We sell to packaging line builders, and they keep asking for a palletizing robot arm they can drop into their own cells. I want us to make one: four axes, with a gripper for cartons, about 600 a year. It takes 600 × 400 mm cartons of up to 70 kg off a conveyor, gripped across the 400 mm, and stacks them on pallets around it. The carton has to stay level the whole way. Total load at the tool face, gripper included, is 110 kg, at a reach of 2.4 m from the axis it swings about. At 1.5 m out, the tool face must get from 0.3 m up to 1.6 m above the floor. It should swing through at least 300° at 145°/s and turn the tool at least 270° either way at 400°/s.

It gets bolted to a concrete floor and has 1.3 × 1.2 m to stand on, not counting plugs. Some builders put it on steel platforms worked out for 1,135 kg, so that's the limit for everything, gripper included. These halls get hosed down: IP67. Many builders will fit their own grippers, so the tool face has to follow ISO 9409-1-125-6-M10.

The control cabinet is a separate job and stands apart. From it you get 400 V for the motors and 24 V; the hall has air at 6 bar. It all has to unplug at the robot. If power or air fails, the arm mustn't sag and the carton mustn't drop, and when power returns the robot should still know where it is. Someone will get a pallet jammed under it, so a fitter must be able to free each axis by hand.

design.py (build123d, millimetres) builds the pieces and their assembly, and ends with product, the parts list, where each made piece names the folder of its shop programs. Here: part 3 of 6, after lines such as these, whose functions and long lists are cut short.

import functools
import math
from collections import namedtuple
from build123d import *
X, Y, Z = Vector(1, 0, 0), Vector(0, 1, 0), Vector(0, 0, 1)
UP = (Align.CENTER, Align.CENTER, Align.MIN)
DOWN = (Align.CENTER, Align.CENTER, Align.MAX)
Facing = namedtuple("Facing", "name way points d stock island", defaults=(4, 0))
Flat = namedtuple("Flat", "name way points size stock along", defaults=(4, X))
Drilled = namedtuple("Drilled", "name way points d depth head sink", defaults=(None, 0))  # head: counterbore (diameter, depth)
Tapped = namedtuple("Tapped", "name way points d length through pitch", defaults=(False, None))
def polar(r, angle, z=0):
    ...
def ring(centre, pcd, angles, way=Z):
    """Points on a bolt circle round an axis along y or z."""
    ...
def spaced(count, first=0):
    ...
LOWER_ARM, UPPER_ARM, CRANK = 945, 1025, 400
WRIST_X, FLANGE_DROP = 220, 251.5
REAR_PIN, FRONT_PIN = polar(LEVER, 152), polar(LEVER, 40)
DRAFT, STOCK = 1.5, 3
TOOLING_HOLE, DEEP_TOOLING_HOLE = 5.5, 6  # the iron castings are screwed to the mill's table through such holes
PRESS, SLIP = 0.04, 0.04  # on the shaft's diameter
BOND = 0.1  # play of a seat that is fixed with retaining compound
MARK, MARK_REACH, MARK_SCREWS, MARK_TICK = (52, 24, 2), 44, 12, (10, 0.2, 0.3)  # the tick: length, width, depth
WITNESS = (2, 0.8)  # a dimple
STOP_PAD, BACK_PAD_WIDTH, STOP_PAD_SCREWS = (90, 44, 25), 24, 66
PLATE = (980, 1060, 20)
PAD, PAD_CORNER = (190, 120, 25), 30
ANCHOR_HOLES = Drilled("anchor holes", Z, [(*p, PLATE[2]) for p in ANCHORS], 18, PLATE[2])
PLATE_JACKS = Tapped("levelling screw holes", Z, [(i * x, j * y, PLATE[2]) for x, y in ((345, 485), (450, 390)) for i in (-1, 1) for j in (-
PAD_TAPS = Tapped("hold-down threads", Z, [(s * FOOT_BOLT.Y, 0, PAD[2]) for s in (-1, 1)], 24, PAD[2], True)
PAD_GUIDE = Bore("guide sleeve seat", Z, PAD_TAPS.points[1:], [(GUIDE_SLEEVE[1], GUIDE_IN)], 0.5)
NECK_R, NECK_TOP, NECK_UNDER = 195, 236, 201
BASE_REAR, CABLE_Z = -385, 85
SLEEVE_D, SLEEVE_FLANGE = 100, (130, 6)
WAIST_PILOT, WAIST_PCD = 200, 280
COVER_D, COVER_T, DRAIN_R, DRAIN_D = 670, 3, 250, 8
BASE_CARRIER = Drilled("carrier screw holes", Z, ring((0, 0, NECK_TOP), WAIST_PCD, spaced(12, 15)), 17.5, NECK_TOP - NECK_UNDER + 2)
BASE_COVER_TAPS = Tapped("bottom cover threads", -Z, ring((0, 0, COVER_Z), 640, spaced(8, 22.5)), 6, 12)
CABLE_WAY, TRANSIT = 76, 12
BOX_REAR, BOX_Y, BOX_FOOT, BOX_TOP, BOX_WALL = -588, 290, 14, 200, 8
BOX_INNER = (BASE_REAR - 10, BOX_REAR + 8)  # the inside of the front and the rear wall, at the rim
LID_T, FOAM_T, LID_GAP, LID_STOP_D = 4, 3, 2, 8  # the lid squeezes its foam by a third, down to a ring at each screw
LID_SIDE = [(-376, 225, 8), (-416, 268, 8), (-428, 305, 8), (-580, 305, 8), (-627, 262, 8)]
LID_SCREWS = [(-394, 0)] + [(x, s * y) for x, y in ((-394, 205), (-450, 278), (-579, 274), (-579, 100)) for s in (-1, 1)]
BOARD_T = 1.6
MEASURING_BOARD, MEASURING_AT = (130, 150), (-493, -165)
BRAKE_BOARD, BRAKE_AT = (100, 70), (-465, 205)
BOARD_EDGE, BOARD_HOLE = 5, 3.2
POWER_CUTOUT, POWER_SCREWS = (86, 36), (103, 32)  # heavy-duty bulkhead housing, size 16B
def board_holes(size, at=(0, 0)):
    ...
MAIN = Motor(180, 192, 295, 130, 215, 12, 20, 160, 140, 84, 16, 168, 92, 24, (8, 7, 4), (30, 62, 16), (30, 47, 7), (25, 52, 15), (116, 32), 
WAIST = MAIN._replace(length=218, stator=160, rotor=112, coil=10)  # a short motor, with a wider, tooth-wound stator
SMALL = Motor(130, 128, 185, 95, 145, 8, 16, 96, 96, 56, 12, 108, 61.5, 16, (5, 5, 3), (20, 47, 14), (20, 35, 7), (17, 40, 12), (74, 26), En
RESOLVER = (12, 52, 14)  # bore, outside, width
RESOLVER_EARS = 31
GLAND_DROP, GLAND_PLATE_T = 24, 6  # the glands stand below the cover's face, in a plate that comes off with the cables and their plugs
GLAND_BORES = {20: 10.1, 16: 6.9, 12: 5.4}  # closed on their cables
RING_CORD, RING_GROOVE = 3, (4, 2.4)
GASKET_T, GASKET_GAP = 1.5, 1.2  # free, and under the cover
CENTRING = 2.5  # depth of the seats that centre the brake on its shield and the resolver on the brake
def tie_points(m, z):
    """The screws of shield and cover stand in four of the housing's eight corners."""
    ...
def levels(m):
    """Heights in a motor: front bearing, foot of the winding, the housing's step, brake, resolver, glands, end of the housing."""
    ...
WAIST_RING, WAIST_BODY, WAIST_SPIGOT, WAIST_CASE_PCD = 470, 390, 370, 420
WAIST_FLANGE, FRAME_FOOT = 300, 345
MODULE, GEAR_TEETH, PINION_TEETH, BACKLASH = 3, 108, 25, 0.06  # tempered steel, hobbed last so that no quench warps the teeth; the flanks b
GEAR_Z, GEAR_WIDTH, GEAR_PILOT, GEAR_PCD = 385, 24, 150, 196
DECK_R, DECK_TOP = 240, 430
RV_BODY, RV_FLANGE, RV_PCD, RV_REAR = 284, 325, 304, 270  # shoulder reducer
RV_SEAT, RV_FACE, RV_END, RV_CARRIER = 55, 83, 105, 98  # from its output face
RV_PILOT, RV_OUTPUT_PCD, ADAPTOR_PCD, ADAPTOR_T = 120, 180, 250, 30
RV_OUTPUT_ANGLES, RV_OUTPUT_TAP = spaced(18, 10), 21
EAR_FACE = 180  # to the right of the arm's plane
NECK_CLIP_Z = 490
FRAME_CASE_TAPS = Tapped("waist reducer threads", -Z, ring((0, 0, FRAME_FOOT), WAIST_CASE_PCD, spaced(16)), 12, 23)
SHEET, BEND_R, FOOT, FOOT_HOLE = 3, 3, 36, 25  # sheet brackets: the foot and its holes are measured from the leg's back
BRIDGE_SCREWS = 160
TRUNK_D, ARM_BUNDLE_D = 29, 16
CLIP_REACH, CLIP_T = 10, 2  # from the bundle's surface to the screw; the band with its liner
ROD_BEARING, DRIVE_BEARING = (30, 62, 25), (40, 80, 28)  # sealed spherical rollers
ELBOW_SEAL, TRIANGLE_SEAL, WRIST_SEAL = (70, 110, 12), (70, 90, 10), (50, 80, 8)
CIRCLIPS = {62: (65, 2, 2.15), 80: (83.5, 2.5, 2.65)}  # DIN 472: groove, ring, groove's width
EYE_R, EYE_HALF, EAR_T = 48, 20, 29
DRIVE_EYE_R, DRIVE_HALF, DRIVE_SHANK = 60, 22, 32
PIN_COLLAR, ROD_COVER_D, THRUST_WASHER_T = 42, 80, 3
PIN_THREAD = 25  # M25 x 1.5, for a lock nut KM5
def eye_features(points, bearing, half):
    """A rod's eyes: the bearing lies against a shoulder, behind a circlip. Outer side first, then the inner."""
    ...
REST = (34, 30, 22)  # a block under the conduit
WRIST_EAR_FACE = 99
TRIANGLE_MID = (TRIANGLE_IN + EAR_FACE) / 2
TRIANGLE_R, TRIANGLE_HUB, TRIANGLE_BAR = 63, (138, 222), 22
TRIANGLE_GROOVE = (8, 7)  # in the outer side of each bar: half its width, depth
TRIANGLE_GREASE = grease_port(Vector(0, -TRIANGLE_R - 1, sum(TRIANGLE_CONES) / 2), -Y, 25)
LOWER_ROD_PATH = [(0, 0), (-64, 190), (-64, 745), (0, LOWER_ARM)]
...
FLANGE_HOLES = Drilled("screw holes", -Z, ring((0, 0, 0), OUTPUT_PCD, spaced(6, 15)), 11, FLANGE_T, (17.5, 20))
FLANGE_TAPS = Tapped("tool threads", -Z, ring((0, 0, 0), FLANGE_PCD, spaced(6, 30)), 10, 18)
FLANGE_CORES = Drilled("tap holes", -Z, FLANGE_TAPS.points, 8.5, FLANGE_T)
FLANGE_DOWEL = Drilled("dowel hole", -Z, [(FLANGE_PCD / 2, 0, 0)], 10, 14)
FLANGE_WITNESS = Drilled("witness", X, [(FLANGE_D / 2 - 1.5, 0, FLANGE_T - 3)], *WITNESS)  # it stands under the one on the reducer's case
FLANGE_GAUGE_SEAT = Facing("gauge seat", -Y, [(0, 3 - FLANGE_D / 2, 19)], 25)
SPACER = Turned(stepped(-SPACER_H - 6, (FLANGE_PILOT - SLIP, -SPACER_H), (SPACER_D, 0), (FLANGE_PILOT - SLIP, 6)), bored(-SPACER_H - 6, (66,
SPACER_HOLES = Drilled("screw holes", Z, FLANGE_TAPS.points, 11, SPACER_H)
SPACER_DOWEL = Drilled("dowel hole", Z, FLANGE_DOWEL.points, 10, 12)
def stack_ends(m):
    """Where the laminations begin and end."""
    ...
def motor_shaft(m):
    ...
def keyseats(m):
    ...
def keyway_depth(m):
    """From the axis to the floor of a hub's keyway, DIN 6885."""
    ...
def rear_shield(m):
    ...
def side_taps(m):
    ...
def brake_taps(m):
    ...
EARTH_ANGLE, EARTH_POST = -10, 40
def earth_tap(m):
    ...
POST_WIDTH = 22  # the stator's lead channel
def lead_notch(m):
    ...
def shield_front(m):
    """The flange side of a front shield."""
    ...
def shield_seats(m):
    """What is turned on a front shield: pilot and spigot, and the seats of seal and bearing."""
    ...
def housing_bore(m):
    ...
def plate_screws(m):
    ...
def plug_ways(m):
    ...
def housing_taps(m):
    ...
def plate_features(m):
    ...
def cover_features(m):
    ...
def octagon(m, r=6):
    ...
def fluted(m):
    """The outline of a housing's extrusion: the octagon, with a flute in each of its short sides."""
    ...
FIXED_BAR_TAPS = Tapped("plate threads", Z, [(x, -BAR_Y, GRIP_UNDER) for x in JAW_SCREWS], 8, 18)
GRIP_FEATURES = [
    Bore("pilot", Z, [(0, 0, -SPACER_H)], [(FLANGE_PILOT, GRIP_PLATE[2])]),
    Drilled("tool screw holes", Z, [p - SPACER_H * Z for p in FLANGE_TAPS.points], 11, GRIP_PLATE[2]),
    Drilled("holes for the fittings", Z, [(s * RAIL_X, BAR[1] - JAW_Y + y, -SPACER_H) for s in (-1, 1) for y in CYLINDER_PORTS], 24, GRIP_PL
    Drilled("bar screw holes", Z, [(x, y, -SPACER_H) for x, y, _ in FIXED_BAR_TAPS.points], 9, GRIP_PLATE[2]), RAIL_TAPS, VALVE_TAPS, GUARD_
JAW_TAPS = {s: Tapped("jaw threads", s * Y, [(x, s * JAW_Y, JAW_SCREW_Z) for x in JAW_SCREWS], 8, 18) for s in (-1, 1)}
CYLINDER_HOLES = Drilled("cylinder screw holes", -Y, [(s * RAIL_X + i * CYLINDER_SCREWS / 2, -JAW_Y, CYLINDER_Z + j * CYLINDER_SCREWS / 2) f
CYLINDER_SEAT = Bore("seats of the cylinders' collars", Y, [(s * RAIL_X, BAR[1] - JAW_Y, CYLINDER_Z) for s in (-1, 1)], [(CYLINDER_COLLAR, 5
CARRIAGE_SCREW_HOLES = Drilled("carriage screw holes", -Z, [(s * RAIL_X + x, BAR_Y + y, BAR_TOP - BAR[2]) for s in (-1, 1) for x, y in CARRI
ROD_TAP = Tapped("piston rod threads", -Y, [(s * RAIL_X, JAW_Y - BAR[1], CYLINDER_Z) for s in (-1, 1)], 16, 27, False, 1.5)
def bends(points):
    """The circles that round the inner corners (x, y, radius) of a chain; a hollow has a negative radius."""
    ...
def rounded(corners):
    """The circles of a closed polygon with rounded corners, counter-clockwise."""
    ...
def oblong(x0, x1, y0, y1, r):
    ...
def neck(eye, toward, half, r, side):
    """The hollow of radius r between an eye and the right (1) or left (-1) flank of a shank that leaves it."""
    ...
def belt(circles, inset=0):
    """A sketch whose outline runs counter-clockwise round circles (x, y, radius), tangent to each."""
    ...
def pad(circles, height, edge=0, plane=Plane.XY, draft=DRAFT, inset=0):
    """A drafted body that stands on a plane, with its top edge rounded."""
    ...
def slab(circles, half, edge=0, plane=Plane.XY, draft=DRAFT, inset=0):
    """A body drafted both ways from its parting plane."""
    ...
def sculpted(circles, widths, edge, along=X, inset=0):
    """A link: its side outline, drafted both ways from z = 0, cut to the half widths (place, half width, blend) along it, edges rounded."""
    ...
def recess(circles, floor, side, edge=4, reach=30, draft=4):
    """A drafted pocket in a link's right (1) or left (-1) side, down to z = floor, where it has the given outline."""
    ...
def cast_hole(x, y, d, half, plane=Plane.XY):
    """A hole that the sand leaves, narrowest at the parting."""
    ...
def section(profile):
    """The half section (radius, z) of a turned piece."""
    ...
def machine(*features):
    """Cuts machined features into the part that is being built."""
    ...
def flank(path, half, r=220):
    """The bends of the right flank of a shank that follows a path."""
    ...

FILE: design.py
def rod_casting(path, eye_r, shank, half, web, floors, bore):
    """A rod along y: two eyes, and a shank with a groove in the sides that floors names."""
    a, b, length = (*path[0], eye_r), (*path[-1], eye_r), path[-1][1]
    outline = [a, neck(a, path[1], shank, 120, 1), *flank(path, shank), neck(b, path[-2], shank, 120, -1),
               b, neck(b, path[-2], shank, 120, 1), *flank(path[::-1], shank), neck(a, path[1], shank, 120, -1)]
    raw = half + STOCK
    widths = [(-100, raw), (eye_r + 4, raw, 30), (eye_r + 50, web, 60), (length - eye_r - 50, web, 60), (length - eye_r - 4, raw, 30), (length + 100, raw)]
    start, end = (Vector(*p) + (Vector(*q) - Vector(*p)).normalized() * (eye_r + 32) for p, q in (path[:2], path[:-3:-1]))
    slot = shank - 12
    groove = [(start.X, start.Y, slot), *flank(path, slot), (end.X, end.Y, slot), *flank(path[::-1], slot)]
    with BuildPart() as rod:
        add(sculpted(outline, widths, 5, Y))
        add([recess(groove, floor, side, 5) for side, floor in floors], mode=Mode.SUBTRACT)
        add([cast_hole(x, y, bore - 12, raw + 1) for x, y in (path[0], path[-1])], mode=Mode.SUBTRACT)
    return rod.part


PARALLEL_ROD = ([(0, 0), (0, LOWER_ARM)], DRIVE_EYE_R, DRIVE_SHANK, DRIVE_HALF, 18, [(1, 7), (-1, -7)], DRIVE_BEARING[1])
LOWER_ROD = (LOWER_ROD_PATH, EYE_R, LOWER_SHANK, EYE_HALF, SHANK_HALF, [(1, 1)], ROD_BEARING[1])
UPPER_ROD = ([(0, 0), (0, UPPER_ARM)], EYE_R, UPPER_SHANK, EYE_HALF, SHANK_HALF, [(1, 6), (-1, -6)], ROD_BEARING[1])
PARALLEL_EYES = eye_features([(0, 0), (0, LOWER_ARM)], DRIVE_BEARING, DRIVE_HALF)
PARALLEL_TOOLING = Drilled("tooling holes", Z, [(0, y, 7) for y in (110, 150, LOWER_ARM - 150, LOWER_ARM - 110)], TOOLING_HOLE, 14)
LOWER_EYES = eye_features([(0, 0), (0, LOWER_ARM)], ROD_BEARING, EYE_HALF)
UPPER_EYES = eye_features([(0, 0), (0, UPPER_ARM)], ROD_BEARING, EYE_HALF)


def make_parallel_rod():
    with BuildPart() as rod:
        add(rod_casting(*PARALLEL_ROD))
        machine(*PARALLEL_EYES[0], *PARALLEL_EYES[1], PARALLEL_TOOLING)
    return rod.part


def make_lower_levelling_rod():
    with BuildPart() as rod:
        add(rod_casting(*LOWER_ROD))
        machine(*LOWER_EYES[0], *LOWER_EYES[1])
    return rod.part


def make_upper_levelling_rod():
    with BuildPart() as rod:
        add(rod_casting(*UPPER_ROD))
        machine(*UPPER_EYES[0], *UPPER_EYES[1])
    return rod.part


@functools.cache
def triangle_casting():
    eyes = [(0, 0, TRIANGLE_R - 3), (FRONT_PIN.X, FRONT_PIN.Y, EYE_R), (REAR_PIN.X, REAR_PIN.Y, EYE_R)]
    outline = [c for a, b in zip(eyes, eyes[1:] + eyes[:1]) for c in (a, neck(a, b, TRIANGLE_BAR, 40, 1), neck(b, a, TRIANGLE_BAR, 40, -1))]
    middle = Plane.XY.offset(TRIANGLE_MID)
    opening = rounded([(-185, 127, 10), (-62, 62, 30), (42, 62, 30), (165, 164, 10)])
    with BuildPart() as triangle:
        add(pad(outline, SHANK_HALF))
        extrude(Pos(0, 0, SHANK_HALF) * belt(opening), -SHANK_HALF, taper=3, mode=Mode.SUBTRACT)
        fillet(triangle.faces().sort_by(Axis.Z)[-1].edges(), 7)
        mirror(about=Plane.XY)
        for a, b in zip(eyes, eyes[1:] + eyes[:1]):
            ends = [Vector(*p[:2]) + (Vector(*q[:2]) - Vector(*p[:2])).normalized() * 92 for p, q in ((a, b), (b, a))]
            add(recess([(p.X, p.Y, TRIANGLE_GROOVE[0]) for p in ends], SHANK_HALF - TRIANGLE_GROOVE[1], 1), mode=Mode.SUBTRACT)
        add([slab([(x, y, EYE_R - 6)], EAR_FACE - TRIANGLE_MID + STOCK, draft=3) for x, y, _ in eyes[1:]])
        add(pad([(0, 0, TRIANGLE_R + 1)], TRIANGLE_HUB[1] + STOCK - TRIANGLE_MID, 5))
        add(pad([(0, 0, TRIANGLE_R + 1)], TRIANGLE_MID - TRIANGLE_HUB[0] + STOCK, 5).mirror(Plane.XY))
        add(cast_hole(0, 0, 74, 64), mode=Mode.SUBTRACT)
    return triangle.part.moved(middle.location)


def make_triangle():
    with BuildPart() as triangle:
        add(triangle_casting())
        machine(*TRIANGLE_RIGHT, *TRIANGLE_LEFT, *TRIANGLE_GREASE)
    return triangle.part


# ---------------------------------------------------------------- Wrist housing
@functools.cache
def wrist_casting():
    half, middle = (WRIST_OUT - WRIST_IN) / 2, (WRIST_OUT + WRIST_IN) / 2
    level = lambda y: Plane(origin=(WRIST_X, y, 0), x_dir=X, z_dir=Y)
    with BuildPart() as wrist:
        add(slab([(0, 0, 60), *bends(WRIST_PLATE), (FRONT_PIN.X, FRONT_PIN.Y, EYE_R - 1), *bends(WRIST_THROAT)], half, 7, Plane.XY.offset(middle)))
        add(recess(rounded(WRIST_RECESS), WRIST_OUT - 10, 1, 6), mode=Mode.SUBTRACT)
        add(slab(WRIST_ARM, half, 7, Plane.XY.offset(-middle)))
        add(slab(rounded(WRIST_WEB), WRIST_WEB_T / 2, 2.5, Plane.XZ).moved(WRIST_WEB_AT))
        add(slab([(30, 26, 18), (*HOLDER_TAP.points[0][:2], 15)], half, 3, Plane.XY.offset(-middle)))  # lug of the conduit holder
        add(recess([(58, -50, 24), (128, -108, 12)], -WRIST_OUT + 12, -1), mode=Mode.SUBTRACT)
        add(slab(oblong(-104, 62, -WRIST_OUT + 2, WRIST_OUT - 2, 24), 11, 4, level(PLATFORM_TOP - 14)))
        add(pad([(0, 0, PLATFORM_D / 2 + 1)], PLATFORM_TOP - PLATFORM_UNDER - 2, 4, level(PLATFORM_UNDER - STOCK)))
        add(pad(oblong(-66, 66, -66, 66, 34), 12, plane=level(PLATFORM_TOP + STOCK - 12)))
        add(slab(oblong(80, WRIST_TAB - WRIST_X + 14, -18, 18, 5), 8, 2, level(PLATFORM_TOP - 10)))  # tab for the level gauge
        add(pad([(0, 0, 50)], WRIST_BOSS + STOCK - middle, 4, Plane.XY.offset(middle), 5))
        add(pad([(0, 0, 46)], WRIST_EAR_FACE + STOCK - middle, 0, Plane.XY.offset(middle), 5).mirror(Plane.XY))
        add(pad([(FRONT_PIN.X, FRONT_PIN.Y, 38)], WRIST_EAR_FACE + STOCK - middle, 0, Plane.XY.offset(middle), 5))
        add([slab([(x, y, 13)], 6, 1, Plane.XY.offset(WRIST_IN + 4), 10) for x, y in WRIST_BOSSES])
        add(cast_hole(0, 0, WRIST_SEAL[0] - 5, 120), mode=Mode.SUBTRACT)
        add(cast_hole(0, 0, SMALL.pilot - 8, 30, level(PLATFORM_TOP - 20)), mode=Mode.SUBTRACT)
    return wrist.part


WRIST_FEATURES = [*WRIST_UNDER, WRIST_MOTOR_SEAT, *WRIST_RIGHT, *WRIST_LEFT, *WRIST_JIG]


def make_wrist_housing():
    with BuildPart() as wrist:
        add(wrist_casting())
        machine(*WRIST_FEATURES)
    return wrist.part


# ---------------------------------------------------------------- Shafts, pins and other turned pieces
def turn(piece):
    """Revolves a turned piece in the part that is being built, with its thread relief and its holes on the axis."""
    inner = piece.inner or [(0, piece.outer[0][1]), (0, piece.outer[-1][1])]
    revolve(section(piece.outer + inner[::-1]), Axis.Z)
    if piece.relief:
        d, start, end = piece.relief
        machine(Facing("thread relief", Z, [(0, 0, start)], piece.thread[0] + 1, end - start, d))
    machine(*piece.holes)


def make_cable_sleeve():
    with BuildPart() as sleeve:
        turn(CABLE_SLEEVE)
    return sleeve.part


def gear_outline(teeth):
    """Involute teeth of 20 degrees, the first on +x, drawn a little past the blank's rim."""
    pitch, angle = MODULE * teeth / 2, math.radians(20)
    base, root, tip = pitch * math.cos(angle), pitch - 1.25 * MODULE, pitch + 1.1 * MODULE
    involute = lambda a: math.tan(a) - a
    half = lambda r: math.degrees((math.pi * MODULE / 2 - BACKLASH) / 2 / pitch + involute(angle) - involute(math.acos(min(1, base / r))))
    foot = max(base, root + 0.3)
    with BuildLine() as tooth:
        for s in (-1, 1):
            Line(polar(root, s * half(root)), polar(foot, s * half(foot)))
            ThreePointArc(*[polar(r, s * half(r)) for r in (foot, (foot + tip) / 2, tip)])
        Line(polar(tip, -half(tip)), polar(tip, half(tip)))
        Line(polar(root, half(root)), polar(root, 360 / teeth - half(root)))
    with BuildSketch() as sketch:
        make_face([edge.rotate(Axis.Z, a) for a in spaced(teeth) for edge in tooth.edges()])
    return sketch.sketch


def make_centre_gear():
    with BuildPart() as gear:
        turn(CENTRE_GEAR)
        machine(GEAR_HOLES)
        extrude(Pos(0, 0, GEAR_Z) * gear_outline(GEAR_TEETH), 2 * GEAR_WIDTH, both=True, mode=Mode.INTERSECT)
    return gear.part


def keyway(m, low, high):
    """Cuts a hub's keyway on +x."""
    with Locations((0, 0, low)):
        Box(keyway_depth(m), m.key[0], high - low, align=(Align.MIN, Align.CENTER, Align.MIN), mode=Mode.SUBTRACT)


def make_waist_pinion():
    with BuildPart() as pinion:
        turn(PINION)
        extrude(gear_outline(PINION_TEETH), 1 - PINION_FOOT, both=True, mode=Mode.INTERSECT)
        keyway(MAIN, PINION_FOOT, HUB_END)
    return pinion.part


def make_stop_pin():
    with BuildPart() as pin:
        turn(STOP_PIN)
    return pin.part


@functools.cache
def make_motor_adaptor():
    with BuildPart() as adaptor:
        turn(ADAPTOR)
        machine(ADAPTOR_HOLES, ADAPTOR_MOTOR_TAPS, ADAPTOR_OIL)
    return adaptor.part


def make_elbow_shaft():
    with BuildPart() as shaft:
        turn(ELBOW_SHAFT)
    return shaft.part


def make_elbow_sleeve():
    with BuildPart() as sleeve:
        turn(ELBOW_SLEEVE)
    return sleeve.part


def make_wrist_shaft():
    with BuildPart() as shaft:
        turn(WRIST_SHAFT)
    return shaft.part


def make_wrist_sleeve():
    with BuildPart() as sleeve:
        turn(WRIST_SLEEVE)
    return sleeve.part


def make_elbow_spacer():
    with BuildPart() as spacer:
        turn(cone_spacer(*ELBOW_PAIR))
    return spacer.part


def make_triangle_spacer():
    with BuildPart() as spacer:
        turn(cone_spacer(*TRIANGLE_PAIR))
    return spacer.part


def make_wrist_spacer():
    with BuildPart() as spacer:
        turn(cone_spacer(*WRIST_PAIR))
    return spacer.part


@functools.cache
def make_thrust_ring():
    with BuildPart() as thrust_ring:
        turn(THRUST_RING)
    return thrust_ring.part


@functools.cache
def make_thrust_washer():
    with BuildPart() as washer:
        Cylinder(ROD_COVER_D / 2, THRUST_WASHER_T, align=UP)
        Hole(PIN_COLLAR / 2 + 0.15)
    return washer.part


@functools.cache
def make_clevis_pin():
    with BuildPart() as pin:
        turn(CLEVIS_PIN)
    return pin.part


@functools.cache
def make_clevis_sleeve():
    with BuildPart() as sleeve:
        turn(CLEVIS_SLEEVE)
    return sleeve.part


ROD_PIN_FLATS = [Flat("spanner flat", s * X, [(s * PIN_FLATS / 2, 0, PIN_SEAT + 5)], (50, 22), 3, Y) for s in (1, -1)]


@functools.cache
def make_rod_pin():
    with BuildPart() as pin:
        turn(ROD_PIN)
        machine(*ROD_PIN_FLATS)
    return pin.part


@functools.cache
def make_rod_cover():
    with BuildPart() as cover:
        turn(ROD_COVER)
    return cover.part


def make_tool_flange():
    with BuildPart() as flange:
        turn(TOOL_FLANGE)
        machine(FLANGE_HOLES, FLANGE_CORES, FLANGE_TAPS, FLANGE_DOWEL, FLANGE_WITNESS, FLANGE_GAUGE_SEAT)
    return flange.part


# ---------------------------------------------------------------- Motor pieces
@functools.cache
def shaft_for(m):
    with BuildPart() as shaft:
        turn(motor_shaft(m))
        machine(*keyseats(m))
    return shaft.part


def flange_outline(m):
    return oblong(-m.size / 2, m.size / 2, -m.size / 2, m.size / 2, 14)


@functools.cache
def front_shield_for(m):
    with BuildPart() as shield:
        extrude(belt(flange_outline(m)), m.flange)
        Hole(m.front[1] / 2 + 5)
        turn(shield_seats(m))
        machine(*shield_front(m))
    return shield.part


@functools.cache
def housing_for(m):
    bore = housing_bore(m)
    with BuildPart() as housing:
        extrude(Pos(0, 0, m.flange) * belt(fluted(m)), levels(m).top - m.flange)
        revolve(section([(0, bore[0][1]), *bore, (0, bore[-1][1])]), Axis.Z, mode=Mode.SUBTRACT)
        machine(*housing_taps(m))
    return housing.part


@functools.cache
def rear_shield_for(m):
    with BuildPart() as shield:
        turn(rear_shield(m))
        for feature in (lead_notch(m), brake_taps(m), earth_tap(m), *side_taps(m)):
            machine(feature)
    return shield.part


@functools.cache
def cover_for(m):
    with BuildPart() as cover:
        extrude(belt(rounded(octagon(m))), m.cover)
        chamfer(cover.faces().sort_by(Axis.Z)[-1].edges(), 1.5)
        machine(*cover_features(m))
    return cover.part


@functools.cache
def gasket_for(m):
    with BuildPart() as gasket:
        extrude(belt(rounded(octagon(m))), GASKET_T)
        Hole(m.chamber / 2)
        with Locations(*tie_points(m, 0)):
            Hole(5.5 / 2)
    return gasket.part


def plate_outline(m):
    x, y = (size / 2 for size in m.entry.plate)
    return [(x, -y, 4), (x, y, 4), (-x, y, 4), (-x, -y, 4)]


@functools.cache
def gland_plate_for(m):
    with BuildPart() as plate:
        extrude(belt(rounded(plate_outline(m))), GLAND_PLATE_T)
        machine(*plate_features(m))
    return plate.part


def plate_gasket_holes(m):
    return [(x, 0, d) for x, d in plug_ways(m)] + [(*p, m.entry.screw + 0.5) for p in plate_screws(m)]


@functools.cache
def plate_gasket_for(m):
    with BuildPart() as gasket:
        extrude(belt(rounded(plate_outline(m))), GASKET_T)
        for x, y, d in plate_gasket_holes(m):
            with Locations((x, y)):
                Hole(d / 2)
    return gasket.part


def make_waist_motor_housing():
    return housing_for(WAIST)


def make_waist_motor_shaft():
    return shaft_for(WAIST)


def make_shoulder_motor_housing():
    return housing_for(MAIN)


def make_shoulder_motor_shaft():
    return shaft_for(MAIN)


def make_wrist_motor_housing():
    return housing_for(SMALL)


def make_wrist_motor_shaft():
    return shaft_for(SMALL)


def make_main_motor_front_shield():
    return front_shield_for(MAIN)


def make_main_motor_rear_shield():
    return rear_shield_for(MAIN)


def make_main_motor_cover():
    return cover_for(MAIN)


def make_main_motor_gasket():
    return gasket_for(MAIN)


def make_main_motor_gland_plate():
    return gland_plate_for(MAIN)


def make_main_motor_plate_gasket():
    return plate_gasket_for(MAIN)

def make_wrist_motor_front_shield():
    return front_shield_for(SMALL)


def make_wrist_motor_rear_shield():
    return rear_shield_for(SMALL)


def make_wrist_motor_cover():
    return cover_for(SMALL)


def make_wrist_motor_gasket():
    return gasket_for(SMALL)


def make_wrist_motor_gland_plate():
    return gland_plate_for(SMALL)


def make_wrist_motor_plate_gasket():
    return plate_gasket_for(SMALL)


# ---------------------------------------------------------------- Plate and sheet
def make_floor_plate():
    with BuildPart() as plate:
        with BuildSketch():
            RectangleRounded(*PLATE[:2], 4)
        extrude(amount=PLATE[2])
        machine(ANCHOR_HOLES, PLATE_JACKS)
    return plate.part


@functools.cache
def make_floor_pad():
    with BuildPart() as floor_pad:
        with BuildSketch() as plan:
            Rectangle(*PAD[:2])
            chamfer(plan.vertices(), PAD_CORNER)
            fillet(plan.vertices(), 4)
        extrude(amount=PAD[2])
        machine(PAD_TAPS, PAD_GUIDE)
    return floor_pad.part


def make_bottom_cover():
    with BuildPart() as cover:
        Cylinder(COVER_D / 2, COVER_T, align=UP)
        with Locations(*[(p.X, p.Y) for p in BASE_COVER_TAPS.points]):
            Hole(6.6 / 2)
        with PolarLocations(DRAIN_R, 4):
            Hole(DRAIN_D / 2)
    return cover.part


def make_box_lid():
    with BuildPart() as lid:
        extrude(belt(rounded(LID_SIDE + [(x, -y, r) for x, y, r in LID_SIDE[::-1]])), LID_T)
        with Locations(*LID_SCREWS):
            Hole(5.5 / 2)
    return lid.part


GASKET_OUTSIDE, GASKET_INSIDE = ([(x0, -y + cut, 16), (x0, y - cut, 16), (x0 - 48, y, 16), (x1, y, 16), (x1, -y, 16), (x0 - 48, -y, 16)]
                                 for x0, x1, y, cut in ((BASE_REAR, BOX_REAR, BOX_Y, 57), (BOX_INNER[0] - 9, BOX_INNER[1] + 11, BOX_Y - 24, 52)))


def make_lid_gasket():
    with BuildPart() as gasket:
        with BuildSketch():
            add(belt(rounded(GASKET_OUTSIDE)))
            add(belt(rounded(GASKET_INSIDE)), mode=Mode.SUBTRACT)
            with Locations(*LID_SCREWS):
                Circle(LID_STOP_D / 2, mode=Mode.SUBTRACT)
        extrude(amount=FOAM_T)
    return gasket.part


def angle_bracket(width, height):
    """Adds an angle of sheet: the leg's back stands at x = 0, the foot lies on z = 0 toward +x."""
    with BuildSketch(Plane.XZ) as profile:
        Polygon((0, 0), (FOOT, 0), (FOOT, SHEET), (SHEET, SHEET), (SHEET, height), (0, height), align=None)
        fillet(profile.vertices().sort_by_distance((SHEET, SHEET))[0], BEND_R)
        fillet(profile.vertices().sort_by_distance((0, 0))[0], BEND_R + SHEET)
    extrude(profile.sketch, width / 2, both=True)


def foot_holes(spacing):
    with Locations(*[(FOOT_HOLE, s * spacing / 2) for s in (-1, 1)]):
        Hole(6.6 / 2)


BRIDGE, BRIDGE_ARCH = (186, NECK_CLIP_Z - DECK_TOP + 14), (132, 22)
BRIDGE_CLIP_HOLE = Drilled("clip screw hole", X, [(SHEET, -TRUNK_D / 2 - CLIP_REACH, NECK_CLIP_Z - DECK_TOP)], 6.6, SHEET)
GUARD, GUARD_SLOPE = (106, 72), (45, 52)


def make_cable_bridge():
    with BuildPart() as bridge:
        angle_bracket(*BRIDGE)
        Box(2 * FOOT, *BRIDGE_ARCH, align=UP, mode=Mode.SUBTRACT)
        foot_holes(BRIDGE_SCREWS)
        machine(BRIDGE_CLIP_HOLE)
    return bridge.part


def make_hose_guard():
    with BuildPart() as guard:
        angle_bracket(*GUARD)
        with BuildSketch(Plane.YZ):
            Polygon((GUARD[0] / 2, GUARD[1] - GUARD_SLOPE[1]), (GUARD[0] / 2, GUARD[1]), (GUARD[0] / 2 - GUARD_SLOPE[0], GUARD[1]), align=None)
        extrude(amount=SHEET, mode=Mode.SUBTRACT)
        foot_holes(GUARD_SCREWS)
    return guard.part


@functools.cache
def make_zero_mark():
    tail, half = MARK_REACH - MARK[0], MARK[1] / 2
    side = [(tail, half, 2), (MARK_REACH - 16, half, 2), (MARK_REACH, 3, 1)]
    with BuildPart() as mark:
        extrude(belt(rounded(side + [(x, -y, r) for x, y, r in side[::-1]])), MARK[2])
        with GridLocations(0, MARK_SCREWS, 1, 2):
            Hole(4.3 / 2)
        with Locations((MARK_REACH - 1, 0, MARK[2])):
            Box(*MARK_TICK, align=(Align.MAX, Align.CENTER, Align.MAX), mode=Mode.SUBTRACT)
    return mark.part


STOP_PAD_SEAT, PAD_SLEEVE = 4, (8, 13, 1)  # the screws bear on steel sleeves: shank, collar, its height


@functools.cache
def stop_pad_of(width):
    """Nitrile rubber of 90 Shore A."""
    with BuildPart() as stop:
        add(pad(oblong(-STOP_PAD[0] / 2, STOP_PAD[0] / 2, -width / 2, width / 2, 6), STOP_PAD[2], 2, draft=2))
        with Locations(*[(s * STOP_PAD_SCREWS / 2, 0, STOP_PAD_SEAT) for s in (-1, 1)]):
            Hole(0.96 * PAD_SLEEVE[0] / 2)
            Cone(6.8, 7.2, STOP_PAD[2] - STOP_PAD_SEAT, align=UP, mode=Mode.SUBTRACT)
    return stop.part


def make_stop_pad():
    return stop_pad_of(STOP_PAD[1])


def make_back_stop_pad():
    return stop_pad_of(BACK_PAD_WIDTH)


def bare_board(size):
    with BuildPart() as board:
        Box(*size, BOARD_T, align=UP)
        with Locations(*board_holes(size)):
            Hole(BOARD_HOLE / 2)
    return board.part


def make_measuring_board():
    return bare_board(MEASURING_BOARD)


def make_brake_release_board():
    return bare_board(BRAKE_BOARD)


# ---------------------------------------------------------------- Gripper
def make_gripper_spacer():
    with BuildPart() as spacer:
        turn(SPACER)
        machine(SPACER_HOLES, SPACER_DOWEL)
    return spacer.part


def make_gripper_plate():
    with BuildPart() as plate:
        with BuildSketch(Plane.XY.offset(GRIP_UNDER)):
            RectangleRounded(*GRIP_PLATE[:2], 8)
        extrude(amount=GRIP_PLATE[2])
        machine(*GRIP_FEATURES)
    return plate.part


def make_fixed_bar():
    with BuildPart() as bar:
        with Locations((0, -BAR_Y, GRIP_UNDER)):
            Box(*BAR[:2], BAR[2] + RAIL_HEIGHT, align=DOWN)
        fillet(bar.edges().filter_by(Axis.Z), BAR_CORNER)
        machine(FIXED_BAR_TAPS, JAW_TAPS[-1], CYLINDER_HOLES, CYLINDER_SEAT)
    return bar.part


def make_moving_bar():
    with BuildPart() as bar:
        with Locations((0, BAR_Y, BAR_TOP)):
            Box(*BAR, align=DOWN)
        fillet(bar.edges().filter_by(Axis.Z), BAR_CORNER)
        machine(CARRIAGE_SCREW_HOLES, JAW_TAPS[1], ROD_TAP)
    return bar.part


JAW_HOLES = Drilled("screw holes", Z, [(x, JAW_SCREW_Z - JAW_TOP + JAW[1] / 2, JAW[2]) for x in JAW_SCREWS], 9, JAW[2], sink=17.9)


@functools.cache
def make_jaw():
    with BuildPart() as jaw:
        with BuildSketch():
            RectangleRounded(*JAW[:2], 8)
        extrude(amount=JAW[2])
        machine(JAW_HOLES)
    return jaw.part


@functools.cache
def make_jaw_lining():
    with BuildPart() as lining:
        with BuildSketch():
            RectangleRounded(*LINING[:2], 6)
        extrude(amount=LINING[2])
    return lining.part


# ---------------------------------------------------------------- Standard parts
def tube(bore, outside, low, high, mode=Mode.ADD):
    revolve(section([(bore / 2, low), (outside / 2, low), (outside / 2, high), (bore / 2, high)]), Axis.Z, mode=mode)


def hexagon(flats, low, high, mode=Mode.ADD):
    with BuildSketch(Plane.XY.offset(low)) as sketch:
        RegularPolygon(flats / 2, 6, major_radius=False)
    extrude(sketch.sketch, high - low, mode=mode)


CAP_HEADS = {3: (5.5, 2.5), 4: (7, 3), 5: (8.5, 4), 6: (10, 5), 8: (13, 6), 10: (16, 8), 12: (18, 10), 16: (24, 14), 24: (36, 19)}  # ISO 4762: head, key


@functools.cache
def make_cap_screw(d, length):
    head, key = CAP_HEADS[d]
    with BuildPart() as screw:
        revolve(section([(0, -length), (d / 2 - 0.5, -length), (d / 2, 0.5 - length), (d / 2, 0), (head / 2, 0), (head / 2, 0.9 * d), (head / 2 - 0.1 * d, d), (0, d)]), Axis.Z)
        hexagon(key, 0.45 * d, d, Mode.SUBTRACT)
    return screw.part


@functools.cache
def make_countersunk_screw(d, length):
    with BuildPart() as screw:
        revolve(section([(0, -length), (d / 2, -length), (d / 2, -0.62 * d), (1.12 * d, 0), (0, 0)]), Axis.Z)
        hexagon(round(0.6 * d), -0.44 * d, 0, Mode.SUBTRACT)
    return screw.part


@functools.cache
def make_button_screw(d, length):
    with BuildPart() as screw:
        Cylinder({4: 7.6, 5: 9.5, 6: 10.5}[d] / 2, 0.55 * d, align=UP)
        fillet(screw.edges().sort_by(Axis.Z)[-1], 0.45 * d)
        Cylinder(d / 2, length, align=DOWN)
        hexagon(max(d - 2, 2.5), 0.2 * d, d, Mode.SUBTRACT)
    return screw.part


@functools.cache
def make_hexagon_bolt(d, length):
    with BuildPart() as bolt:
        hexagon(1.5 * d, 0, 0.625 * d)
        Cylinder(d / 2, length, align=DOWN)
    return bolt.part


@functools.cache
def make_nut(d, flats, height):
    with BuildPart() as nut:
        hexagon(flats, 0, height)
        Hole(d / 2)
    return nut.part


@functools.cache
def make_ring(bore, outside, width):
    """Washers, dowels and studs."""
    with BuildPart() as washer:
        tube(bore, outside, 0, width)
    return washer.part


@functools.cache
def make_lock_nut(d):
    outside, width = NUTS[d]
    with BuildPart() as nut:
        revolve(section([(d / 2, 0), (outside / 2 - 2, 0), (outside / 2, 2), (outside / 2, width), (d / 2, width)]), Axis.Z)
        with PolarLocations(outside / 2, 4):
            Box(5, 6, width, align=UP, mode=Mode.SUBTRACT)
        if d > PIN_THREAD:
            machine(Drilled("socket of the locking screw", polar(1, 45), [polar(outside / 2, 45, width / 2 + 1)], 3, 3))
    return nut.part


@functools.cache
def make_key(width, height, length):
    with BuildPart() as key:
        with BuildSketch(Plane.YZ):
            SlotOverall(length, width, rotation=90)
        extrude(amount=height)
    return key.part


@functools.cache
def make_circlip(bore):
    groove, width, _ = CIRCLIPS[bore]
    with BuildPart() as clip:
        tube(bore - 7, groove, 0, width)
        with Locations((bore / 2, 0)):
            Box(20, 14, width, align=UP, mode=Mode.SUBTRACT)
    return clip.part


@functools.cache
def make_o_ring(bore, cord):
    with BuildPart() as o_ring:
        Torus((bore + cord) / 2, cord / 2)
    return o_ring.part


@functools.cache
def make_shaft_seal(size):
    """The air side lies on z = 0. The rubber rim is larger than its bore, and the lip smaller than its shaft."""
    r, rim, w = size[0] / 2, size[1] / 2 + 0.15, size[2]
    with BuildPart() as seal:
        revolve(section([(r + 0.22 * w, 0), (rim, 0), (rim, w), (rim - 2, w), (rim - 2, 0.28 * w), (r + 0.36 * w, 0.28 * w), (r + 0.36 * w, 0.95 * w), (r + 0.23 * w, 0.95 * w), (r - 0.3, 0.72 * w)]), Axis.Z)
    return seal.part


def make_sealing_cap(d, width):
    with BuildPart() as cap:
        tube(0, d + 0.6, -width, 0)  # its rubber rim is squeezed in the bore
        tube(0, d - 5, -width, -1, Mode.SUBTRACT)
    return cap.part


def race(size, play=0):
    """Where the inner ring with its balls or rollers meets the outer ring."""
    r, rise, width = size[0] / 2, (size[1] - size[0]) / 2, size[2]
    return [(r + a * rise + play, b * width) for a, b in ((0.32, 0), (0.32, 0.2), (0.75, 0.35), (0.75, 0.65), (0.32, 0.8), (0.32, 1))]


@functools.cache
def make_inner_ring(size):
    with BuildPart() as inner:
        revolve(section([(size[0] / 2, 0), *race(size), (size[0] / 2, size[2])]), Axis.Z)
    return inner.part


@functools.cache
def make_outer_ring(size):
    with BuildPart() as outer:
        revolve(section([(size[1] / 2, 0), *race(size, 0.05), (size[1] / 2, size[2])]), Axis.Z)
        for low in (0, size[2] - 0.3):
            tube(0, size[1] - 0.32 * (size[1] - size[0]), low, low + 0.3, Mode.SUBTRACT)
    return outer.part


def raceway(size, z):
    """The radius of a taper roller bearing's outer raceway, z above the outer ring's back."""
    return size[1] / 2 - 0.19 * (size[1] - size[0]) + z * math.tan(math.radians(15))


@functools.cache
def make_cup(size):
    width = 0.8 * size[2]
    with BuildPart() as cup:
        revolve(section([(raceway(size, 0) + 0.04, 0), (size[1] / 2, 0), (size[1] / 2, width), (raceway(size, width) + 0.04, width)]), Axis.Z)
    return cup.part


@functools.cache
def make_cone(size):
    r, width = size[0] / 2, size[2]
    rib, low, high = r + 0.2 * (size[1] - size[0]), 0.15 * width, 0.82 * width
    with BuildPart() as cone:
        revolve(section([(r, CONE_FACE), (rib - 3, CONE_FACE), (rib - 3, low), (raceway(size, low), low), (raceway(size, high), high), (rib, high + 2), (rib, width), (r, width)]), Axis.Z)
    return cone.part


@functools.cache
def make_screw_plug(d):
    """DIN 908, with its sealing ring."""
    with BuildPart() as plug:
        tube(0, d, -12, 0)
        tube(0, d + 5, 0, 4)
        hexagon(d // 2, -4, 4, Mode.SUBTRACT)
    return plug.part


GLAND_HEIGHT = 20


@functools.cache
def make_gland(d):
    with BuildPart() as gland:
        tube(0, d + 2, 3, GLAND_HEIGHT)
        fillet(gland.edges().sort_by(Axis.Z)[-1], 2.5)
        tube(0, d, -6, 0)
        hexagon(d + 3, 0, 3)
        hexagon(d + 3, 7, 15)
        Hole(GLAND_BORES[d] / 2)
    return gland.part


def clip_centre(d):
    return Vector(-d / 2 - CLIP_REACH, 0, d / 2 + CLIP_T)


@functools.cache
def make_p_clip(d):
    """The screw stands at the origin, the bundle runs along y."""
    centre = clip_centre(d)
    with BuildPart() as clip:
        with BuildSketch(Plane.XZ):
            with Locations((centre.X, 0)):
                Rectangle(8 - centre.X, CLIP_T, align=Align.MIN)
            with Locations((centre.X, centre.Z)):
                Circle(centre.Z)
                Circle(d / 2, mode=Mode.SUBTRACT)
        extrude(amount=7.5, both=True)
        Hole(6.4 / 2)
    return clip.part


def make_conduit_holder():
    """It is drawn in its place on the wrist housing."""
    seat = Vector(HOLDER_TAP.points[0])
    ball = seat - 22 * Z
    toward = ball.project_to_plane(HOLDER_RING) - HOLDER_RING.origin
    stem = HOLDER_RING.origin + toward.normalized() * (CONDUIT_D / 2 + 2) - ball
    with BuildPart() as holder:
        add(make_hexagon_bolt(12, 16).moved(Pos(seat) * Rot(180, 0, 0)))
        with Locations(ball):
            Sphere(10)
            Cylinder(6, 20, align=UP)
        with Locations(Plane(origin=ball, z_dir=stem)):
            Cylinder(6, stem.length, align=UP)
        with Locations(HOLDER_RING):
            Cylinder(CONDUIT_D / 2 + 3, 28)
            Hole(CONDUIT_D / 2, 30)
    return holder.part


REST_SEAT = 6


def make_conduit_rest():
    with BuildPart() as rest:
        Box(*REST, align=UP)
        with Locations((0, 0, REST[2])):
            CounterBoreHole(6.6 / 2, 11 / 2, REST[2] - REST_SEAT)
        with Locations(Plane(origin=(0, 0, REST[2] + 12), z_dir=X)):
            Cylinder(CONDUIT_D / 2, REST[0], mode=Mode.SUBTRACT)
    return rest.part


@functools.cache
def make_grease_nipple():
    with BuildPart() as nipple:
        revolve(section([(0, -5.5), (3, -5.5), (3, 3), (2, 5.5), (3.25, 7.5), (3.25, 8.5), (2, 10.5), (0, 10.5)]), Axis.Z)
        hexagon(7, 0, 3)
    return nipple.part


def make_cable_transit():
    """Split rubber that is squeezed between the bore and the cables; its ten holes are drawn as one"""
    with BuildPart() as transit:
        tube(TRUNK_D, CABLE_WAY + 1, 0, TRANSIT)
    return transit.part


@functools.cache
def make_pad_sleeve():
    with BuildPart() as sleeve:
        tube(6.4, PAD_SLEEVE[0], 0, STOP_PAD_SEAT)
        tube(6.4, PAD_SLEEVE[1], STOP_PAD_SEAT, STOP_PAD_SEAT + PAD_SLEEVE[2])
    return sleeve.part


@functools.cache
def make_taper_plug():
    """DIN 906 M10 x 1."""
    with BuildPart() as plug:
        tube(0, 10, -8, 0)
        hexagon(5, -4, 0, Mode.SUBTRACT)
    return plug.part


# ---------------------------------------------------------------- Reducers
WAIST_CARRIER_TAPS = Tapped("output threads", -Z, BASE_CARRIER.points, 16, 30)
WAIST_INPUT_TAPS = Tapped("gear threads", Z, [p - GEAR_WIDTH * Z for p in GEAR_HOLES.points], 8, 18, True)
WAIST_OIL = [Tapped("oil port", polar(1, a), [polar(WAIST_RING / 2 + 3, a, (WAIST_FLANGE + FRAME_FOOT) / 2)], 20, 14, True, 1.5) for a in (33.75, 101.25, 168.75)]
WAIST_RING_Z, RV_RING_Z, WRIST_RING_Z = FRAME_FOOT + 10, RV_SEAT - 10, PLATFORM_UNDER + 6  # the O-rings on the pilots
SLEEVE_RING, ADAPTOR_RING, OUTPUT_RINGS = 113, 231, (136, 215)  # those in the faces; the output screws stand between two


def ring_groove(d, z):
    tube(d - 2 * RING_GROOVE[1], d + 1, z - RING_GROOVE[0] / 2, z + RING_GROOVE[0] / 2, Mode.SUBTRACT)


def face_groove(bore, low, depth=RING_GROOVE[1]):
    """For an O-ring of the given bore in a flat face."""
    tube(bore - 1, bore - 1 + 2 * RING_GROOVE[0], low, low + depth, Mode.SUBTRACT)


def main_bearings(d, heights, mode=Mode.ADD):
    """The two rows of balls on which a carrier runs, or their races in the case."""
    play = 0.05 * (mode == Mode.SUBTRACT)
    for z in heights:
        revolve(section([(d / 2 - 1, z - 6 - play), (d / 2 + 4 + play, z - 2), (d / 2 + 4 + play, z + 2), (d / 2 - 1, z + 6 + play)]), Axis.Z, mode=mode)


WAIST_RACES, SHOULDER_RACES, WRIST_RACES = (340, (255, 335)), (245, (15, 52)), (135, (-196, -168))


def make_waist_case():
    with BuildPart() as case:
        turn(Turned(stepped(NECK_TOP + 3, (WAIST_BODY, WAIST_FLANGE), (WAIST_RING, FRAME_FOOT), (WAIST_SPIGOT - SLIP, FRAME_FOOT + 20), lead=2), bored(NECK_TOP + 3, (340.2, FRAME_FOOT + 20))))
        rib = slab(rounded([(190, 235, 1), (224, 270, 8), (224, WAIST_FLANGE + 5, 1), (190, WAIST_FLANGE + 5, 1)]), 13, 0, Plane.XZ, 0)
        add([rib.rotate(Axis.Z, a) for a in spaced(16, 11.25)])
        add([pad([(0, 0, 20)], 8, 1, Plane(origin=f.points[0] - 8 * f.way, z_dir=f.way)) for f in WAIST_OIL])
        ring_groove(WAIST_SPIGOT, WAIST_RING_Z)
        main_bearings(*WAIST_RACES, Mode.SUBTRACT)
        machine(Drilled("flange holes", Z, FRAME_CASE_TAPS.points, 13, FRAME_FOOT - WAIST_FLANGE), *WAIST_OIL, Drilled("witness", -X, [(-WAIST_RING / 2, 0, WAIST_FLANGE + 4)], *WITNESS))
    return case.part


def make_waist_carrier():
    with BuildPart() as carrier:
        turn(Turned(stepped(NECK_TOP - 5.8, (WAIST_PILOT - SLIP, NECK_TOP), (340, 362)), bored(NECK_TOP - 5.8, (106, 300), (139, 362))))
        main_bearings(*WAIST_RACES)
        face_groove(SLEEVE_RING, SLEEVE_SEAT + SLEEVE_FLANGE[1])
        machine(WAIST_CARRIER_TAPS)
    return carrier.part


def make_waist_input():
    with BuildPart() as sleeve:
        turn(Turned(stepped(300.1, (138.8, GEAR_Z - 18), (215, GEAR_Z), (GEAR_PILOT - SLIP, GEAR_Z + 5)), bored(300.1, (108, GEAR_Z + 5))))
        machine(WAIST_INPUT_TAPS)
    return sleeve.part


RV_ADAPTOR_TAPS = Tapped("adaptor threads", Z, [(p.X, p.Y, RV_END) for p in ADAPTOR_HOLES.points], 8, 17)
RV_OUTPUT_HOLES = Drilled("output screw holes", Z, ring((0, 0, RV_CARRIER), RV_OUTPUT_PCD, RV_OUTPUT_ANGLES), 17.5, RV_CARRIER, (26, 16))


@functools.cache
def make_shoulder_case():
    with BuildPart() as case:
        turn(Turned(stepped(6, (RV_BODY - SLIP, RV_SEAT), (RV_FLANGE, RV_FACE), (RV_REAR, RV_END), lead=1), bored(6, (245.2, 60.1), (RV_BORE, RV_END))))
        ring_groove(RV_BODY, RV_RING_Z)
        main_bearings(*SHOULDER_RACES, Mode.SUBTRACT)
        face_groove(ADAPTOR_RING, RV_END - RING_GROOVE[1])
        machine(Drilled("flange holes", Z, ring((0, 0, RV_FACE), RV_PCD, spaced(16, 11.25)), 13, RV_FACE - RV_SEAT), RV_ADAPTOR_TAPS)
    return case.part


@functools.cache
def make_shoulder_carrier():
    with BuildPart() as carrier:
        turn(Turned(stepped(-5, (RV_PILOT - SLIP, 0), (245, 60), (RV_BORE - 0.2, RV_CARRIER))))
        tube(0, 46, 40, RV_CARRIER, Mode.SUBTRACT)
        main_bearings(*SHOULDER_RACES)
        for bore in OUTPUT_RINGS:
            face_groove(bore, 0)
        machine(RV_OUTPUT_HOLES)
    return carrier.part


INPUT_GEARS = {MAIN: (44, 28, 80, 9), SMALL: (30, 18, 61, 5.5)}  # hub, over the teeth, to its tip, screw hole


@functools.cache
def make_input_gear(m):
    hub, teeth, tip, hole = INPUT_GEARS[m]
    with BuildPart() as gear:
        turn(Turned(stepped(-tip, (teeth, HUB_SEAT - 5), (hub, HUB_END)), bored(-tip, (hole, HUB_SEAT), (m.end, HUB_END), lead=0.3)))
        keyway(m, HUB_SEAT, HUB_END)
    return gear.part


WRIST_OUTPUT_TAPS = Tapped("output threads", -Z, [p + WRIST_OUTPUT * Z for p in FLANGE_HOLES.points], 10, 20)


def make_wrist_case():
    top = PLATFORM_UNDER + 12
    with BuildPart() as case:
        turn(Turned(stepped(WRIST_OUTPUT + 2, (WRIST_RV_BODY, WRIST_RV_FLANGE), (WRIST_RV, PLATFORM_UNDER), (WRIST_RV_BODY - SLIP, top)), bored(WRIST_OUTPUT + 2, (135.2, top))))
        ring_groove(WRIST_RV_BODY, WRIST_RING_Z)
        main_bearings(*WRIST_RACES, Mode.SUBTRACT)
        machine(Drilled("flange holes", Z, ring((0, 0, PLATFORM_UNDER), WRIST_RV_PCD, spaced(16, 11.25)), 9, PLATFORM_UNDER - WRIST_RV_FLANGE),
                Drilled("witness", X, [(WRIST_RV_BODY / 2, 0, WRIST_OUTPUT + 5)], *WITNESS))
    return case.part


def make_wrist_carrier():
    top = PLATFORM_UNDER + 11
    with BuildPart() as carrier:
        turn(Turned(stepped(WRIST_OUTPUT - 5, (OUTPUT_PILOT - SLIP, WRIST_OUTPUT), (135, top))))
        tube(0, 32, WRIST_OUTPUT + 10, top, Mode.SUBTRACT)
        main_bearings(*WRIST_RACES)
        machine(WRIST_OUTPUT_TAPS)
    return carrier.part


# ---------------------------------------------------------------- Inside the motors
def post_face(m):
    return m.brake[0] / 2 + 1.5


@functools.cache
def make_stator(m):
    z, (low, high) = levels(m), stack_ends(m)
    with BuildPart() as stator:
        turn(Turned(stepped(z.stator, (m.stator - 8, low), (m.stator - BOND, high), (m.stator - 8, z.step - 3), lead=2), bored(z.stator, (m.rotor + 8, low), (m.rotor + 1.6, high), (m.rotor + 8, z.step - 3), lead=2)))
        with Locations((0, 0, (low + high) / 2)), PolarLocations(m.rotor / 2 + 1, 12):
            Box(4, 3, high - low, mode=Mode.SUBTRACT)  # slot mouths
        with Locations((0, post_face(m), high + 2)):
            Box(POST_WIDTH, m.stator / 2 - 2 - post_face(m), z.gland + 11 - high, align=(Align.CENTER, Align.MIN, Align.MIN))  # lead channel, with the sockets of winding and thermistor
    return stator.part


@functools.cache
def make_rotor(m):
    low, high = stack_ends(m)
    with BuildPart() as rotor:
        tube(m.front[0] + 10, m.rotor, low, high)
        with Locations((0, 0, low)), PolarLocations(m.rotor / 2, 8):
            Box(7, 4, high - low, align=UP, mode=Mode.SUBTRACT)  # between the magnets
    return rotor.part


POST_TAP = Tapped("earth screw thread", Z, [(0, 0, EARTH_POST)], 4, 10)


@functools.cache
def make_earth_post():
    with BuildPart() as post:
        tube(0, 4, -7, 0)
        hexagon(7, 0, EARTH_POST)
        machine(POST_TAP)
    return post.part


RESOLVER_TAPS = Tapped("resolver threads", Z, [(s * RESOLVER_EARS, 0, 0) for s in (-1, 1)], 3, 7)
BRAKE_SOCKET, RESOLVER_SOCKET = Vector(28, 14, RESOLVER[2] + 10), Vector(-20, 14, RESOLVER[2] + 8)  # their mouths, from the brake's back


@functools.cache
def make_brake_body(m):
    """Its back lies on z = 0."""
    d, height = m.brake
    with BuildPart() as brake:
        tube(RESOLVER[1], RESOLVER[1] + 5, 0, CENTRING)
        Box(d, 10, CENTRING, align=UP, mode=Mode.SUBTRACT)  # the resolver's ears pass the collar
        tube(m.end + 14.2, d - SLIP / 2, -height, 0)
        tube(0, d - 22, 4 - height, 11 - height, Mode.SUBTRACT)
        with Locations(*[(p.X, p.Y) for p in brake_taps(m).points]):
            Hole(5.5 / 2)
            Cylinder(4.5, CENTRING, align=UP, mode=Mode.SUBTRACT)
        with Locations((BRAKE_SOCKET.X, BRAKE_SOCKET.Y)):
            Box(7, 9, BRAKE_SOCKET.Z + 4, align=(Align.CENTER, Align.MIN, Align.MIN))
        machine(RESOLVER_TAPS)
    return brake.part


@functools.cache
def make_brake_disc(m):
    d, height = m.brake
    with BuildPart() as disc:
        tube(m.end, m.end + 14, -height, -3)
        tube(m.end, d - 24, 4.1 - height, 10.9 - height)
        keyway(m, -height, 0)
    return disc.part


@functools.cache
def make_resolver_stator():
    with BuildPart() as stator:
        with BuildSketch():
            SlotCenterToCenter(2 * RESOLVER_EARS, 9)
        extrude(amount=3)
        tube(0, RESOLVER[1] - SLIP / 2, 0, RESOLVER[2])
        Hole(30.6 / 2)
        with Locations(*RESOLVER_TAPS.points):
            Hole(3.4 / 2)
        with Locations((RESOLVER_SOCKET.X, RESOLVER_SOCKET.Y, RESOLVER[2])):
            Box(16, 9, 11, align=(Align.CENTER, Align.MIN, Align.MIN))
    return stator.part


# ---------------------------------------------------------------- Sockets and buttons: the wall's face is z = 0
def make_power_socket():
    with BuildPart() as socket:
        with BuildSketch():
            RectangleRounded(115, 45, 4)
            with GridLocations(*POWER_SCREWS, 2, 2):
                Circle(4.5 / 2, mode=Mode.SUBTRACT)
        extrude(amount=4)
        with BuildSketch():
            RectangleRounded(93, 43, 5)
            RectangleRounded(84, 35, 3, mode=Mode.SUBTRACT)
        extrude(amount=28)
        with BuildSketch():
            RectangleRounded(78, 30, 8)
        extrude(amount=18, both=True)
    return socket.part


@functools.cache
def make_signal_socket():
    with BuildPart() as socket:
        tube(0, 20, -14, 0)
        hexagon(25, 0, 4)
        tube(19, 23, 4, 22)
    return socket.part


def make_air_bulkhead():
    with BuildPart() as fitting:
        tube(0, 16, -22, 0)
        hexagon(19, 0, 8)
        tube(0, 14, 8, 14)
        Hole(3)
    return fitting.part


@functools.cache
def make_push_button():
    with BuildPart() as button:
        tube(0, 16, -24, 0)
        tube(0, 19, 0, 2.5)
        tube(0, 12, 2.5, 5)
        tube(15, 19, 2.5, 7)  # a collar, against a knock
    return button.part


# ---------------------------------------------------------------- The gripper's units
@functools.cache
def make_rail():
    """It hangs under z = 0 and runs along y."""
    with BuildPart() as rail:
        with BuildSketch(Plane.XZ.offset(-RAIL_FROM)):
            Rectangle(20, 17.5, align=(Align.CENTER, Align.MAX))
            with Locations((-10, -10), (10, -10)):
                Circle(2.5, mode=Mode.SUBTRACT)
        extrude(amount=-RAIL_LENGTH)
        machine(Drilled("screw holes", -Z, [(0, y, -17.5) for y in RAIL_HOLES], 6, 17.5, (9.5, 8.5)))
    return rail.part


CARRIAGE_TAPS = Tapped("bar threads", -Z, [(x, y, -RAIL_HEIGHT) for x, y in CARRIAGE_HOLES], 5, 8)


@functools.cache
def make_carriage():
    with BuildPart() as carriage:
        with BuildSketch(Plane.XZ):
            with Locations((0, -RAIL_HEIGHT)):
                Rectangle(44, 25.4, align=(Align.CENTER, Align.MIN))
            Rectangle(20.1, 17.6, align=(Align.CENTER, Align.MAX), mode=Mode.SUBTRACT)
            with Locations((-10, -10), (10, -10)):
                Circle(2.45)
        extrude(amount=77.5 / 2, both=True)
        machine(CARRIAGE_TAPS)
    return carriage.part


CYLINDER_TAPS = Tapped("mounting threads", -Z, [(i * CYLINDER_SCREWS / 2, j * CYLINDER_SCREWS / 2, 0) for i in (-1, 1) for j in (-1, 1)], 8, 16)
PORT_TAPS = Tapped("ports", -Y, [(0, -CYLINDER_SIZE / 2, z) for z in CYLINDER_PORTS], PORT_THREAD[0], 11, False, PORT_THREAD[1])
PISTON_IN, PISTON = 42, 22  # from the rear face; its length
SWITCH, SWITCH_X = (4, 5, 28), 1.5 - CYLINDER_SIZE / 2  # it lies flush in a slot of the barrel
SWITCHES = [PISTON_IN + PISTON / 2 + out for out in (ROD_OUT - 90, ROD_OUT)]  # where the piston stands with the jaws on a carton, and open
FITTING_HEIGHT, FITTING_ARM = 40, 22


@functools.cache
def make_cylinder_barrel():
    with BuildPart() as barrel:
        for low, length, size in ((0, 33, CYLINDER_SIZE), (33, CYLINDER_BODY - 66, CYLINDER_SIZE - 3), (CYLINDER_BODY - 33, 33, CYLINDER_SIZE)):
            with BuildSketch(Plane.XY.offset(low)):
                RectangleRounded(size, size, 7)
            extrude(amount=length)
        tube(0, CYLINDER_COLLAR - 0.15, -4, CYLINDER_BODY + 27)
        tube(0, CYLINDER_BORE, PISTON_IN, PISTON_IN + PISTON + STROKE, Mode.SUBTRACT)
        tube(0, 20.1, PISTON_IN, CYLINDER_BODY + 27, Mode.SUBTRACT)
        with Locations((SWITCH_X, 0, CYLINDER_BODY / 2)):
            Box(2 * SWITCH[0], SWITCH[1], CYLINDER_BODY - 66, mode=Mode.SUBTRACT)
        machine(CYLINDER_TAPS, PORT_TAPS)
    return barrel.part


@functools.cache
def make_cylinder_switch():
    with BuildPart() as switch:
        Box(*SWITCH, align=(Align.MIN, Align.CENTER, Align.CENTER))
    return switch.part


@functools.cache
def make_air_fitting(arms):
    """A long swivel fitting with one outlet on +x, or with two."""
    with BuildPart() as fitting:
        tube(0, PORT_THREAD[0], -9, 0)
        tube(0, 19, 0, 24)
        hexagon(19, 24, 31)
        tube(0, 15, 31, FITTING_HEIGHT + 8)
        with Locations(Plane(origin=(FITTING_ARM, 0, FITTING_HEIGHT), z_dir=-X)):
            Cylinder(7, arms * FITTING_ARM, align=UP)
    return fitting.part


@functools.cache
def make_piston_rod():
    """Its shoulder lies on z = 0."""
    low = PISTON_IN - CYLINDER_BODY - ROD_SHOULDER
    with BuildPart() as rod:
        turn(Turned(stepped(low, (CYLINDER_BORE - 0.1, low + PISTON), (20, 0), (16, ROD_THREAD), lead=0.3)))
    return rod.part


VALVE_PORTS = [Vector(-VALVE[0] / 2 - 18, y, z) for y, z in ((12, 48), (-16, 24))]
VALVE_INPUTS = [Vector(-24, -VALVE[1] / 2, z) for z in (56, 38)]
